Subject: A log lifter for people who saw alone

Hello,

We sell hand tools to smallholders and small forestry crews. Many of them cut firewood alone, with the log lying on the ground. Either the chain runs into the soil or the cut closes on the bar. We want a timberjack: a hand tool that grips a lying log, rolls it, and props one end off the ground. Some buyers only want to roll logs, so the propping part must come off.

Logs are 220 to 350 mm thick, up to 2 m long and 200 kg green. One person does the lift, and we'd like the pull at the handle to stay under 300 N. Once up, the log's underside must be at least 200 mm above the ground at the tool, with nobody holding it. The ground is soft, with stones and roots, so the tool may bear on one side only. It gets carried all day: 5 kg at most. With no log in it, any sharp points must stay 30 mm apart, the room a gloved finger needs.

It will be left out in rain and frost. The owner must be able to assemble it, and replace a broken handle, with ordinary hand tools. It ships in our flat carton, 1300 x 350 x 80 mm inside.

We plan 4,000 a year in a few batches, at a factory cost of about €35. Our shop does woodwork, welding, machining, sheet and plate work, heat treatment and painting. We have regular suppliers for castings, forgings, mouldings, timber, tube and fasteners.

Regards,
Product manager, hand tools

---

**What the log asks of the tool**

A 200 kg log lifted at one end puts 981 N on the tool. A user who sets it some 350 mm in from the end of a 2 m log gets about 1.2 kN, so I size for 1.2 kN and for a log of 380 mm.

Three cases matter. In the first, the log leaves the ground and the hand pulls hardest. In the second, the log is up and one end of the support stands on a stone. In the third, the log is stuck and the user heaves with 500 N.

**Grip first, then rock over a foot**

A bottle jack needs a flat base and room underneath, and a log lying on soil offers neither. It doesn't roll the log either. A cant hook already grips and rolls: a toe bites the near side, a swinging hook the far side, and the handle closes both. A crosswise foot under its nose turns it into a lifter. The log rolls onto the head, the foot lands, and the tool rocks back over it until the handle's end lies on the ground.

The foot's centre is 177 mm below the socket. At rest the underside of a 220 to 350 mm log is then 218 mm or more above firm ground. The log's centre lies 98 to 128 mm behind the foot, so its weight holds the handle down and no latch is needed.

Height costs leverage. As a 350 mm log lifts off, its weight acts 365 mm from the foot, measured level, and the hand 1,207 mm from it, a ratio of 3.3. The 981 N at the log's end then take about 297 N, and the tool's own weight some 4 N more. A stand 15 mm taller with a handle 60 mm shorter would take about 329 N in all. A stand another 15 mm shorter would bring the pull to about 288 N, but it leaves 205 mm on hard ground, and a foot that sinks 6 mm loses that. I put the clearance first, so the pull stays open.

**A stand that goes flat**

A welded-on stand would make the package 240 mm thick in an 80 mm carton. The stand therefore slides into a bracket and is held by two M10 bolts. Taking them out also leaves the plain log roller that some buyers want. The hook comes off with a third M10 bolt.

**Ash in a steel cone**

A 42.4 x 2 mm mild steel tube would be strong enough as a handle. It weighs 2.47 kg against about 1.64 kg for ash, and so takes the tool past the 5 kg limit. It is also cold in frost. Ash wins.

The handle is 1240 mm long, which leaves 30 mm for padding at each end of the carton. At the socket's mouth, 500 N x 935 mm = 467 Nm on a 52 mm section gives 34 MPa, about a third of what ash breaks at.

A straight tube would be the cheapest socket, but ash shrinks and would rattle in it. A cone with 2 degrees of slope per side wedges instead. It is 285 mm long, 36 mm across at the nose and 56 mm at the mouth, with a 2 mm wall. Both ends are open, so a broken stub can be driven out from the nose. One wood screw stops twist and pull-out. It sits on the side, where bending is least, and the cone's seam runs along the opposite side.

At lift-off the hand's 378 N acts 1,114 mm behind the log. That is 421 Nm, or about 163 MPa in the cone with no help from the wood. S355 carries it.

**Hook and toe**

The hook's pivot is 253 mm behind the nose and 45 mm above the axis, and its point swings on a radius of 251 mm. It touches a 220 mm log after 40 degrees and a 350 mm log after 76. It can open 123 degrees, which puts 460 mm between point and toe and lets it drop over the log.

A 500 N heave on a stuck 200 mm log acts 1,217 mm from the toe, and the hook's line of pull passes 170 mm from it: 500 x 1217 / 170 = 3.6 kN. The crown stands 84 mm off that line. On a 23 x 10 mm section this makes about 357 MPa, a little more on the inside of the curve. S355 would have nothing left, so the hook is C45, hardened and tempered, which yields at about 430 MPa in this thickness.

Two 5 mm ears carry the pivot. The plate between them sets their gap to 11.5 mm for the 10 mm hook, and its two horns stop the hook at both ends of its swing. Shut, the point stays 43 mm from the toe.

**One end of the foot on a stone**

This case sizes the leg. 1.2 kN at the end of the tube, 122 mm out, bends the leg sideways with 146 Nm. On 25 x 18 mm that is 108 MPa. At the lower bolt hole the bracket's cheeks have taken up about a quarter of the moment, but only 14.5 mm of width is left, and the stress is about 142 MPa. Twice the load makes 284 MPa. A leg 12 mm thick would already stand at 320 MPa under the single load, and twice that would bend it for good. Mild steel would bend at twice the load even when 18 mm thick, so the leg is S355. A foot 300 mm long would raise the 284 MPa to about 342 MPa and leave S355 nothing, so the foot is 250 mm over its plugs.

**Cheap at 4,000 a year**

Forged hook and head parts would be good ones. But if the dies cost €20,000, they put €5 on each tool in the first year, a seventh of the target. So nearly everything is laser-cut plate:

- Toe, ears, hook stop, leg and hook are flat profiles. The leg needs 18 mm plate of its own. The stop is cut from 12 mm plate and skimmed to 11.5.
- The socket is a cut sector, rolled to a cone and butt-welded. This asks for one straight taper and an even wall.
- The bracket is folded in one stroke of a plain U-tool, the only special press tool. Its 4 mm inside radius must stay clear of the leg's corners.
- The foot is sawn 32 x 2.5 mm tube.
- The handle starts as a 53 mm dowel, and only taper, grip and knob are shaped.

Head and stand are welded in jigs and then powder-coated, as is the hook, so every sliding fit leaves room for 80 micrometres a face. Bolts, lock nuts, wood screw and ribbed tube plugs are stock items. The plugs keep soil out of the foot.

**Putting it together**

1. Weld the ears to the hook stop, then weld these, the toe and the bracket to the socket. Weld the leg to the foot.
2. Powder-coat the head, stand and hook.
3. Drive in the handle, kiln-dry, sand its end flush, drill the pilot through the socket's hole and drive the screw. Press in the plugs.
4. The owner slides the leg into the bracket and tightens two bolts fully.
5. The owner fits the hook and runs its lock nut down only until it touches the ear, so that the hook falls freely.

**Against the brief**

The model that follows still lacks two changes, the finger-safe seats for the hook and the better leverage asked for below. They hold up the release.

- Logs of 220 to 350 mm: met. Both touch the toe's tip and the hook's point. Below about 190 mm a log lies on the toe's ramp and is held less well.
- Pull under 300 N: missed with the tool set 350 mm in, at about 363 N. May the 300 N count at the log's end only? There a 200 kg log takes 981 x 365 / 1207 = 297 N, with the hand at the very end of the handle. The tool's weight brings this to about 301 N, and a hand 30 mm further in needs 981 x 365 / 1177 = 304 N even without it, so the pull is missed there too. A longer handle or a shorter stand must bring it down, and it is then to be measured.
- Underside 200 mm up: met on firm ground, with 218 mm. The foot may sink 18 mm: to be tested on soft soil. If it sinks further, it needs a broader sole.
- Stays up alone: met on level ground, with the log's centre at least 98 mm behind the foot. With one end of the foot on a stone, the tool leans until the other end lands: to be tested.
- Bearing on one side: the leg holds 1.2 kN once the log is up, with 142 MPa at the lower hole, and twice that load with 284 MPa, where 18 mm S355 yields at 345 MPa. The socket's 2 mm wall above the bracket is still to be tested in this case, and the bracket's cheeks at twice the load. Lifting over one end also bends the leg rearwards, with 1,110 N x 140 mm = 155 Nm at the lower hole, and twists it with 1,110 N x 122 mm = 135 Nm, which uses up part of what is in hand: to be summed with the sideways bending before release, then tested.
- 5 kg: met, at about 4.5 kg.
- Points 30 mm apart: met, at 43 mm. Room for a finger at the hook's seats: missed. The shank can nip a finger against its stop, and a hook thrown fully open can nip a hand just behind the socket. Both seats must lie between the ears, out of a finger's reach, and the rear one must stop the hook 30 mm clear of the handle. The smaller swing, which must still let the hook drop over a 350 mm log, and an ear outline that shears no finger have to be worked out.
- Propping part comes off: met, with two bolts.
- Ordinary tools: assembly met, with spanners. Driving out a swollen stub is to be tested.
- Carton: met. Packed flat, the parts need about 1240 x 300 x 56 mm.
- Rain and frost: to be tested. The coat will wear off the points.
- €35: not costed, which has to be done before release. Cut plate, a single press tool and stock fasteners serve it.

Two more things need testing. The leg is held by the friction of two well-tightened bolts. And a log that skews as it rises puts an estimated 3 to 4 kN on the rim of one ear.

design.py (build123d, millimetres) builds the pieces and their assembly, and ends with product, the parts list, where each made piece names the folder of its shop programs. Its other words: bodies: what moves as one, the first standing still; joins: how the copies of a body hold; joints: a tree, each at 0 in the pose drawn; holds_by: the pair that keeps a setting, or hand, or load; stops: copies that meet at the end of a range; order: each copy with the way it comes from, and how far; show: about six seconds of the product at work; carries: the load of its use; yearly: how many are made in a year; spec: the ratings, loads, sizes and flows of such a product.

FILE: design.py
from math import asin, atan, atan2, cos, degrees, radians, sin, sqrt, tan

from build123d import *


# Places along the tool (..._AT) count from the socket's nose; heights count from its axis.
SOCKET_L, NOSE_D, MOUTH_D, SOCKET_T = 285, 36, 56, 2
TAPER = degrees(atan((MOUTH_D - NOSE_D) / 2 / SOCKET_L))
SCREW_AT, SCREW_D, SCREW_HOLE, SCREW_SINK = 238, 4.5, 5, 7.8
SCREW_L = 25

HANDLE_L, HANDLE_D, SLIM_AT = 1240, 53, 620
NECK_D, NECK_AT, KNOB_AT, KNOB_R, BLEND_R = 46, 1150, 1175, 20, 80
CENTRE_D, CENTRE_DEPTH = 3, 4  # centre hole in the end grain
# The handle is driven in kiln-dry until its taper wedges, which takes up the scatter, and its nose is sanded flush.
DRIVE_FIT = 0.08  # at 6% moisture; at the 12% of its use the ash has swollen 0.5 to 0.8 tighter
PILOT_D, PILOT_DEPTH = 3.2, 27  # drilled through the socket's hole once the handle is home

TOE_AT, TOE_L, TOE_H, TOE_T = 4, 28, 30, 4

BOLT_D = 10
BOLT_HOLE, EYE_D = 10.5, 11  # ISO 273 fine, and medium where the hook turns
PIVOT_BOLT_L, STAND_BOLT_L = 40, 45  # two threads or more stand beyond each nylon ring
PIVOT_SHANK = 14  # DIN 931: the hook turns on the plain shank
PIVOT_AT, PIVOT_H = 253, 45
HOOK_T, HOOK_W, SHANK_L, CROWN_R, CROWN_TURN, FOREARM_L, POINT_L = 10, 23, 139, 120, 69, 32, 35
HOOK_RISE = 40  # the slope of the shut shank
HOOK_SWING = 123

EAR_T, EAR_L, EAR_H, EAR_FRONT = 5, 70, 39, 46  # ..._FRONT, ..._BACK and ..._SEAT count from the pivot
EAR_SLOPES, EAR_R, SHOULDER_R = (55, 64), 16, 12
EAR_GAP = HOOK_T + 1.5  # set by the hook stop; play for four coats of powder and the pull of the welds
STOP_FRONT, SHUT_SEAT = 49, 30
STOP_BACK, OPEN_SEAT, EYE_ROOM = 27, 24, 1.5

STAND_H, LEG_W, LEG_T = 177, 25, 18
SADDLE_DEPTH = 4  # the saddle closes the weld gap on the foot
LEG_TOP, LEG_LEAD = 0.8, 2  # room between the leg's end and the socket, and its lead-in
BRACKET_AT, BRACKET_L, LEAN = 40, 48, 4
BRACKET_T, BEND_R, CHEEK_BACK, GUSSET = 4, 4, 15, 14
BRACKET_GAP = LEG_T + 0.7  # 0.4 of play after the powder coat, until the bolts are tightened
BRACKET_B = BRACKET_GAP + 2 * BRACKET_T
MITRE = LEAN - TAPER
STAND_BOLTS = (14, 37)  # these and STAND_H count down from the socket's underside
FOOT_D, FOOT_SPAN, PLUG_HEAD = 32, 250, 3
FOOT_T = 2.5
FOOT_L = FOOT_SPAN - 2 * PLUG_HEAD
PLUG_L, PLUG_D, PLUG_WALL, RIB_T, RIB_PITCH = 14, 24, 2, 1, 4
RIB_D = FOOT_D - 2 * FOOT_T + 0.08  # drawn as squeezed; the ribs are really 0.8 over the bore and fold back like barbs

ON_FLOOR = (Align.CENTER, Align.CENTER, Align.MIN)


def socket_r(at):
    return NOSE_D / 2 + at * tan(radians(TAPER))


def sag(at, gap):
    """How far the socket falls away under two plates that stand this gap apart."""
    return socket_r(at) - sqrt(socket_r(at) ** 2 - (gap / 2) ** 2)


def polar(length, angle):
    return Vector(length * cos(radians(angle)), length * sin(radians(angle)))


def make_socket():
    """Conical sleeve along Y."""
    # Rolled and butt-welded along its far side, where bending is least
    with BuildPart() as socket:
        with BuildSketch():
            Polygon((NOSE_D / 2 - SOCKET_T, 0), (NOSE_D / 2, 0), (MOUTH_D / 2, SOCKET_L), (MOUTH_D / 2 - SOCKET_T, SOCKET_L), align=None)
        revolve(axis=Axis.Y)
        with Locations(Plane.YZ.offset(socket_r(SCREW_AT))), Locations((SCREW_AT, 0)):
            CounterSinkHole(SCREW_HOLE / 2, SCREW_SINK / 2, 2 * SOCKET_T, 90)
    return socket.part


def handle_profile():
    """Taper for the socket, barrel, slimming grip and knob; X is the radius."""
    nose_r, barrel_r = (NOSE_D + DRIVE_FIT) / 2 - SOCKET_T, HANDLE_D / 2
    with BuildSketch() as profile:
        Polygon((0, 0), (nose_r, 0), (barrel_r, (barrel_r - nose_r) / tan(radians(TAPER))), (barrel_r, SLIM_AT),
                (NECK_D / 2, NECK_AT), (barrel_r, KNOB_AT), (barrel_r, HANDLE_L), (0, HANDLE_L), align=None)
        fillet(profile.vertices().filter_by_position(Axis.Y, NECK_AT, KNOB_AT), BLEND_R)
        fillet(profile.vertices().group_by(Axis.Y)[-1].sort_by(Axis.X)[-1], KNOB_R)
        chamfer(profile.vertices().group_by(Axis.Y)[0].sort_by(Axis.X)[-1], 1)
    return profile.sketch


def make_handle():
    with BuildPart() as handle:
        revolve(handle_profile(), axis=Axis.Y)
        with Locations(Plane.YZ.offset(socket_r(SCREW_AT) - SOCKET_T)), Locations((SCREW_AT, 0)):
            Hole(PILOT_D / 2, PILOT_DEPTH)
        with Locations(Plane.XZ):
            Hole(CENTRE_D / 2, CENTRE_DEPTH)
    return handle.part


def make_toe():
    with BuildPart() as toe:
        with BuildSketch():
            Polygon((0, 0), (TOE_L, 0), (0, TOE_H), align=None)
        extrude(amount=TOE_T / 2, both=True)
    return toe.part


# The hook's frame: origin at the pivot, shank along -X.
CROWN = Vector(-SHANK_L, -CROWN_R)
OUTWARD = polar(1, 90 + CROWN_TURN)
THROAT = CROWN + OUTWARD * (CROWN_R - HOOK_W / 2) + polar(FOREARM_L, 180 + CROWN_TURN)


def point_angle(point_l):
    """The ground bevel of the chisel point runs out into the round nose."""
    return degrees(asin(HOOK_W / point_l))


def hook_profile(point_l=POINT_L):
    half = HOOK_W / 2
    with BuildSketch() as profile:
        with BuildLine():
            CenterArc((0, 0), half, -90, 180)
            Line((0, half), (-SHANK_L, half))
            back = CenterArc(CROWN, CROWN_R + half, 90, CROWN_TURN)
            nose = CenterArc(THROAT, HOOK_W, 90 + CROWN_TURN, 90 + point_angle(point_l))
            Line(back @ 1, nose @ 0)
            belly = CenterArc(CROWN, CROWN_R - half, 90, CROWN_TURN)
            Polyline(nose @ 1, THROAT - OUTWARD * point_l, THROAT, belly @ 1)
            Line(belly @ 0, (0, -half))
        make_face()
        fillet(profile.vertices().sort_by_distance(THROAT)[0], 2)
    return profile.sketch


def make_hook():
    with BuildPart() as hook:
        extrude(hook_profile(), amount=HOOK_T / 2, both=True, dir=(0, 0, 1))
        Hole(EYE_D / 2)
    return hook.part


def on_socket(behind):
    """The top of the socket so far behind the pivot, seen from the pivot."""
    return Vector(behind, socket_r(PIVOT_AT + behind) - PIVOT_H)


def make_ear():
    """Stands on the socket with its inner edge and is welded from outside."""
    front = on_socket(-EAR_FRONT) - Vector(0, sag(PIVOT_AT - EAR_FRONT + EAR_L, EAR_GAP))
    with BuildPart() as ear:
        with BuildSketch() as outline:
            with Locations(Location(front, TAPER)):
                Trapezoid(EAR_L, EAR_H, *EAR_SLOPES, align=Align.MIN)
            shoulder, peak = outline.vertices().sort_by(Axis.Y)[-2:]
            fillet(shoulder, SHOULDER_R)
            fillet(outline.vertices().sort_by_distance(peak)[0], EAR_R)
        extrude(amount=EAR_T / 2, both=True)
        Hole(BOLT_HOLE / 2)
    return ear.part


def make_hook_stop():
    """Cradle that spaces the ears: the shank lies flat on its front horn when shut and on its rear horn when open."""
    # It stands out beyond the ears at both ends, where it is welded to them and to the socket
    shut, opened = 180 - HOOK_RISE, 180 - HOOK_RISE - HOOK_SWING
    belly, back = polar(HOOK_W / 2, shut + 90), polar(HOOK_W / 2, opened - 90)
    with BuildPart() as stop:
        with BuildSketch():
            Polygon(on_socket(-STOP_FRONT), on_socket(STOP_BACK), back + polar(OPEN_SEAT, opened), back,
                    belly, belly + polar(SHUT_SEAT, shut), align=None)
            Circle(HOOK_W / 2 + EYE_ROOM, mode=Mode.SUBTRACT)
        extrude(amount=EAR_GAP / 2, both=True)
    return stop.part


# The stand's frame: origin on the socket's underside, the leg along -Y, the bolts along Z.
BRACKET_FRONT = -LEG_W / 2 - BEND_R - BRACKET_T  # the leg's corners stay clear of the bends
GUSSET_AT = BRACKET_AT + CHEEK_BACK + GUSSET


def cheek_profile():
    """One side of the bracket; it flares into a gusset, and its top edge lies on the socket."""
    def top(x):
        return x, x * tan(radians(MITRE)) + sag(GUSSET_AT, BRACKET_GAP)

    with BuildSketch() as profile:
        Polygon(top(BRACKET_FRONT), (BRACKET_FRONT, -BRACKET_L), (CHEEK_BACK, -BRACKET_L), (CHEEK_BACK, -GUSSET),
                top(CHEEK_BACK + GUSSET), align=None)
        fillet(profile.vertices().filter_by_position(Axis.X, CHEEK_BACK, CHEEK_BACK), BRACKET_T / 2)
    return profile.sketch


def make_bracket():
    """A U whose cheeks and notched web seat on the socket."""
    # Open at the back, so that the bolts draw the cheeks onto the leg
    with BuildPart() as bracket:
        with BuildSketch(Plane.XZ), Locations((BRACKET_FRONT, 0)):
            RectangleRounded(2 * BRACKET_L, BRACKET_B, BEND_R + BRACKET_T, align=(Align.MIN, Align.CENTER))
            offset(amount=-BRACKET_T, mode=Mode.SUBTRACT)
        extrude(amount=2 * BRACKET_L, both=True)
        extrude(cheek_profile(), amount=BRACKET_B, both=True, mode=Mode.INTERSECT)
        with BuildSketch(Plane.YZ.rotated((0, 0, MITRE))), Locations((socket_r(GUSSET_AT), 0)):
            Circle(socket_r(GUSSET_AT))
        extrude(amount=BRACKET_FRONT - 1, mode=Mode.SUBTRACT)
        with Locations([(0, -down) for down in STAND_BOLTS]):
            Hole(BOLT_HOLE / 2)
    return bracket.part


def make_leg():
    with BuildPart() as leg:
        with BuildSketch() as outline:
            with Locations((0, -LEG_TOP)):
                Rectangle(LEG_W, STAND_H - LEG_TOP - FOOT_D / 2 + SADDLE_DEPTH, align=(Align.CENTER, Align.MAX))
            chamfer(outline.vertices().group_by(Axis.Y)[-1], LEG_LEAD)
            with Locations((0, -STAND_H)):
                Circle(FOOT_D / 2, mode=Mode.SUBTRACT)
        extrude(amount=LEG_T / 2, both=True)
        with Locations([(0, -down) for down in STAND_BOLTS]):
            Hole(BOLT_HOLE / 2)
    return leg.part


def make_foot():
    with BuildPart() as foot:
        Cylinder(FOOT_D / 2, FOOT_L)
        Hole(FOOT_D / 2 - FOOT_T)
    return foot.part


def make_plug():
    """Stock ribbed plug for 32 x 2.5 tube."""
    with BuildPart() as plug:
        Cylinder(FOOT_D / 2, PLUG_HEAD, align=ON_FLOOR)
        fillet(plug.edges().sort_by(Axis.Z)[-1], 1.5)
        with Locations((0, 0, -PLUG_L / 2)):
            Cylinder(PLUG_D / 2, PLUG_L)
            with Locations([(0, 0, k * RIB_PITCH) for k in (-1, 0, 1)]):
                Cylinder(RIB_D / 2, RIB_T)
            Cylinder(PLUG_D / 2 - PLUG_WALL, PLUG_L, mode=Mode.SUBTRACT)
    return plug.part


def hexagon(height):
    """M10 hexagon, 16 across flats, with chamfered corners."""
    with BuildPart() as head:
        Cylinder(9.25, height, align=ON_FLOOR)
        chamfer(head.edges().filter_by(GeomType.CIRCLE), 1.2)
        with BuildSketch():
            RegularPolygon(8, 6, major_radius=False)
        extrude(amount=height, mode=Mode.INTERSECT)
    return head.part


def make_bolt(length):
    """ISO 4017 or DIN 931."""
    with BuildPart() as bolt:
        with Locations((0, 0, -length)):
            Cylinder(BOLT_D / 2, length, align=ON_FLOOR)
        chamfer(bolt.edges().sort_by(Axis.Z)[0], 0.6)
        add(hexagon(6.4))
    return bolt.part


def make_nut():
    """Lock nut with a nylon ring. On the pivot it is run down only until it touches the ear."""
    with BuildPart() as nut:
        add(hexagon(8.4))
        with Locations((0, 0, 8.4)):
            Cylinder(7.5, 3, align=ON_FLOOR)
        fillet(nut.edges().sort_by(Axis.Z)[-1], 1.1)
        Hole(BOLT_D / 2)
    return nut.part


def make_screw():
    """Countersunk wood screw with a cross recess; it keeps the handle from twisting or pulling out."""
    with BuildPart() as screw:
        with BuildSketch(Plane.XZ):
            Polygon((0, 0), (0, -SCREW_L), (0.2, -SCREW_L), (SCREW_D / 2, 1.2 * SCREW_D - SCREW_L), (SCREW_D / 2, -SCREW_D / 2), (SCREW_D, 0), align=None)
        revolve(axis=Axis.Z)
        with BuildSketch():
            Rectangle(4.5, 1)
            Rectangle(1, 4.5)
        extrude(amount=-1.5, mode=Mode.SUBTRACT)
    return screw.part


# The tool rests on its foot and its knob.
FOOT_CENTRE = Vector(BRACKET_AT, -socket_r(BRACKET_AT)) + polar(STAND_H, -90 - LEAN)
TO_KNOB = Vector(HANDLE_L - KNOB_R, KNOB_R - HANDLE_D / 2) - FOOT_CENTRE
TILT = degrees(atan2(TO_KNOB.Y, TO_KNOB.X) - asin((KNOB_R - FOOT_D / 2) / TO_KNOB.length))
TOOL = Pos(0, 0, FOOT_D / 2) * Rot(-TILT, 0, 0) * Pos(0, -FOOT_CENTRE.X, -FOOT_CENTRE.Y)
SIDE = TOOL * Plane.YZ.location
PIVOT = SIDE * Pos(PIVOT_AT, PIVOT_H)
HOOK = PIVOT * Rot(0, 0, -HOOK_RISE)
STAND = SIDE * Pos(BRACKET_AT, -socket_r(BRACKET_AT)) * Rot(0, 0, -LEAN)
FOOT = STAND * Pos(0, -STAND_H)
FLIP = Rot(180, 0, 0)
HEAD_SIDE = FLIP * Rot(0, 0, 30)

if __name__ == "__main__":
    ear, plug, bolt, nut = make_ear(), make_plug(), make_bolt(STAND_BOLT_L), make_nut()
    assembly = Compound(children=[
        TOOL * make_socket(),  # Socket-1
        TOOL * make_handle(),  # Handle-1
        SIDE * Pos(SCREW_AT, 0, socket_r(SCREW_AT) + SCREW_D - SCREW_SINK / 2) * make_screw(),  # Handle screw-1
        SIDE * Pos(TOE_AT, socket_r(TOE_AT)) * Rot(0, 0, TAPER) * make_toe(),  # Toe spike-1
        PIVOT * make_hook_stop(),  # Hook stop-1
        *[PIVOT * Pos(0, 0, side * (EAR_GAP + EAR_T) / 2) * ear for side in (1, -1)],  # Ear
        HOOK * make_hook(),  # Hook-1
        STAND * make_bracket(),  # Bracket-1
        STAND * make_leg(),  # Leg-1
        FOOT * make_foot(),  # Foot-1
        *[end * Pos(0, 0, FOOT_L / 2) * plug for end in (FOOT, FOOT * FLIP)],  # Foot plug
        *[STAND * Pos(0, -down, -BRACKET_B / 2) * HEAD_SIDE * bolt for down in STAND_BOLTS],  # Bolt
        *[STAND * Pos(0, -down, BRACKET_B / 2) * nut for down in STAND_BOLTS],  # Lock nut
        PIVOT * Pos(0, 0, -EAR_GAP / 2 - EAR_T) * HEAD_SIDE * make_bolt(PIVOT_BOLT_L),  # Pivot bolt-1
        PIVOT * Pos(0, 0, EAR_GAP / 2 + EAR_T) * nut,  # Lock nut-3
    ])

ORANGE = "#f9772f paint"
BACK, UP, LEG_DOWN = Plane(SIDE).x_dir, Plane(SIDE).y_dir, -Plane(STAND).y_dir
NEAR, FAR = [1, 0, 0], [-1, 0, 0]
LOG_WEIGHT, LOG_AT = 1200, 100  # newtons at one end of a green 381 mm log, and where it lies on the socket
HOOK_PULL = 3600  # newtons when a full 500 N pull on the handle meets a stuck 200 mm log
LEG_PUSH = 1110  # newtons across the leg as a 381 mm log leaves the ground, with 378 N at the knob
HOOK_WRENCH = 400  # newtons sideways at the point, as a log that is raised at one end skews
HOOK_POINT = (HOOK * Pos(THROAT - OUTWARD * POINT_L)).position


def bolt_steps(bolt, nut):
    return [{"put": [bolt], "from": FAR, "travel": 50}, {"put": [nut], "from": NEAR, "travel": 30}]


product = {
    "name": "Timberjack",
    "yearly": 4000,
    "pieces": {
        "Socket": {"folder": "socket", "material": "structural steel S355", "finish": ORANGE},
        "Handle": {"folder": "handle", "material": "ash", "finish": "cherry"},
        "Toe spike": {"folder": "toe_spike", "material": "structural steel S355", "finish": ORANGE},
        "Ear": {"folder": "ear", "material": "structural steel S355", "finish": ORANGE},
        "Hook stop": {"folder": "hook_stop", "material": "structural steel S355", "finish": ORANGE},
        "Hook": {"folder": "hook", "material": "steel C45", "finish": ORANGE},
        "Bracket": {"folder": "bracket", "material": "mild steel S235", "finish": ORANGE},
        "Leg": {"folder": "leg", "material": "structural steel S355", "finish": ORANGE},
        "Foot": {"folder": "foot", "material": "mild steel S235", "finish": ORANGE},
        "Foot plug": {"bought": "ribbed tube plug 32 x 2.5", "material": "LDPE", "finish": "black plastic", "grams": 4},
        "Handle screw": {"bought": "WOOD 4.5x25", "finish": "zinc steel"},
        "Bolt": {"bought": "ISO4017 M10x45", "finish": "zinc steel"},
        "Pivot bolt": {"bought": "hexagon bolt DIN931 M10x40 8.8", "material": "bolt steel 23MnB4", "finish": "zinc steel", "grams": 35, "threads": [
            {"male": True, "d": BOLT_D, "pitch": 1.5, "from": [0, 0, -PIVOT_BOLT_L], "to": [0, 0, -PIVOT_SHANK]}]},
        "Lock nut": {"bought": "ISO7040 M10", "finish": "zinc steel"},
    },
    "bodies": {"frame": ["Socket-1"], "hook": ["Hook-1"]},
    "joins": [
        # MIG fillet welds, made in jigs before the powder coat; their beads aren't drawn
        *[[piece, "Socket-1", "weld"] for piece in ("Toe spike-1", "Hook stop-1", "Ear-1", "Ear-2", "Bracket-1")],
        ["Ear-1", "Hook stop-1", "weld"], ["Ear-2", "Hook stop-1", "weld"], ["Leg-1", "Foot-1", "weld"],
        ["Handle-1", "Socket-1", "press"],  # a self-locking wedge, kept in by the screw
        ["Foot plug-1", "Foot-1", "press"], ["Foot plug-2", "Foot-1", "press"],
    ],
    "joints": [{"name": "swing", "type": "hinge", "on": "frame", "moves": "hook", "at": PIVOT.position, "axis": FAR,
                "range": [0, HOOK_SWING], "holds_by": "hand"}],
    "stops": [{"joint": "swing", "at": 0, "between": ["Hook-1", "Hook stop-1"]},
              {"joint": "swing", "at": HOOK_SWING, "between": ["Hook-1", "Hook stop-1"]}],
    "order": [
        {"put": ["Socket-1"]},
        {"put": ["Toe spike-1"], "from": UP, "travel": 50},
        {"group": "clevis", "steps": [
            {"put": ["Hook stop-1"]},
            {"put": ["Ear-1"], "from": NEAR, "travel": 20},
            {"put": ["Ear-2"], "from": FAR, "travel": 20}]},
        {"put": ["@clevis"], "from": UP, "travel": 50},
        {"put": ["Bracket-1"], "from": LEG_DOWN, "travel": 40},
        {"put": ["Handle-1"], "from": BACK, "travel": SOCKET_L + 20},
        {"put": ["Handle screw-1"], "from": NEAR, "travel": 40},
        {"group": "stand", "steps": [
            {"put": ["Foot-1"]},
            {"put": ["Leg-1"], "from": -LEG_DOWN, "travel": 30},
            {"put": ["Foot plug-1"], "from": NEAR, "travel": 30},
            {"put": ["Foot plug-2"], "from": FAR, "travel": 30}]},
        {"put": ["@stand"], "from": LEG_DOWN, "travel": 70},
        *bolt_steps("Bolt-1", "Lock nut-1"), *bolt_steps("Bolt-2", "Lock nut-2"),
        {"put": ["Hook-1"], "from": UP, "travel": 60},
        *bolt_steps("Pivot bolt-1", "Lock nut-3"),
    ],
    "show": [{"move": {"swing": angle}, "seconds": 1.5} for angle in (HOOK_SWING, 83, 33, 0)],
    "carries": [{"on": ["Socket-1"], "newtons": LOG_WEIGHT}],
    "spec": {"size": [1240, 250, None], "grams": 4480, "loads": [
        {"on": "Socket-1", "newtons": 2 * LOG_WEIGHT, "way": [0, 0, -1], "at": (SIDE * Pos(LOG_AT, socket_r(LOG_AT))).position},  # proof load
        {"on": "Foot-1", "newtons": LEG_PUSH, "way": Plane(STAND).x_dir, "at": FOOT.position},
        {"on": "Foot-1", "newtons": LOG_WEIGHT, "way": -LEG_DOWN, "at": (FOOT * Pos(0, 0, FOOT_L / 2)).position},  # one end on a stone
        {"on": "Hook-1", "newtons": HOOK_WRENCH, "way": NEAR, "at": HOOK_POINT},
        {"on": "Hook-1", "newtons": HOOK_PULL, "way": (HOOK_POINT - PIVOT.position).normalized(), "at": HOOK_POINT}]},
}
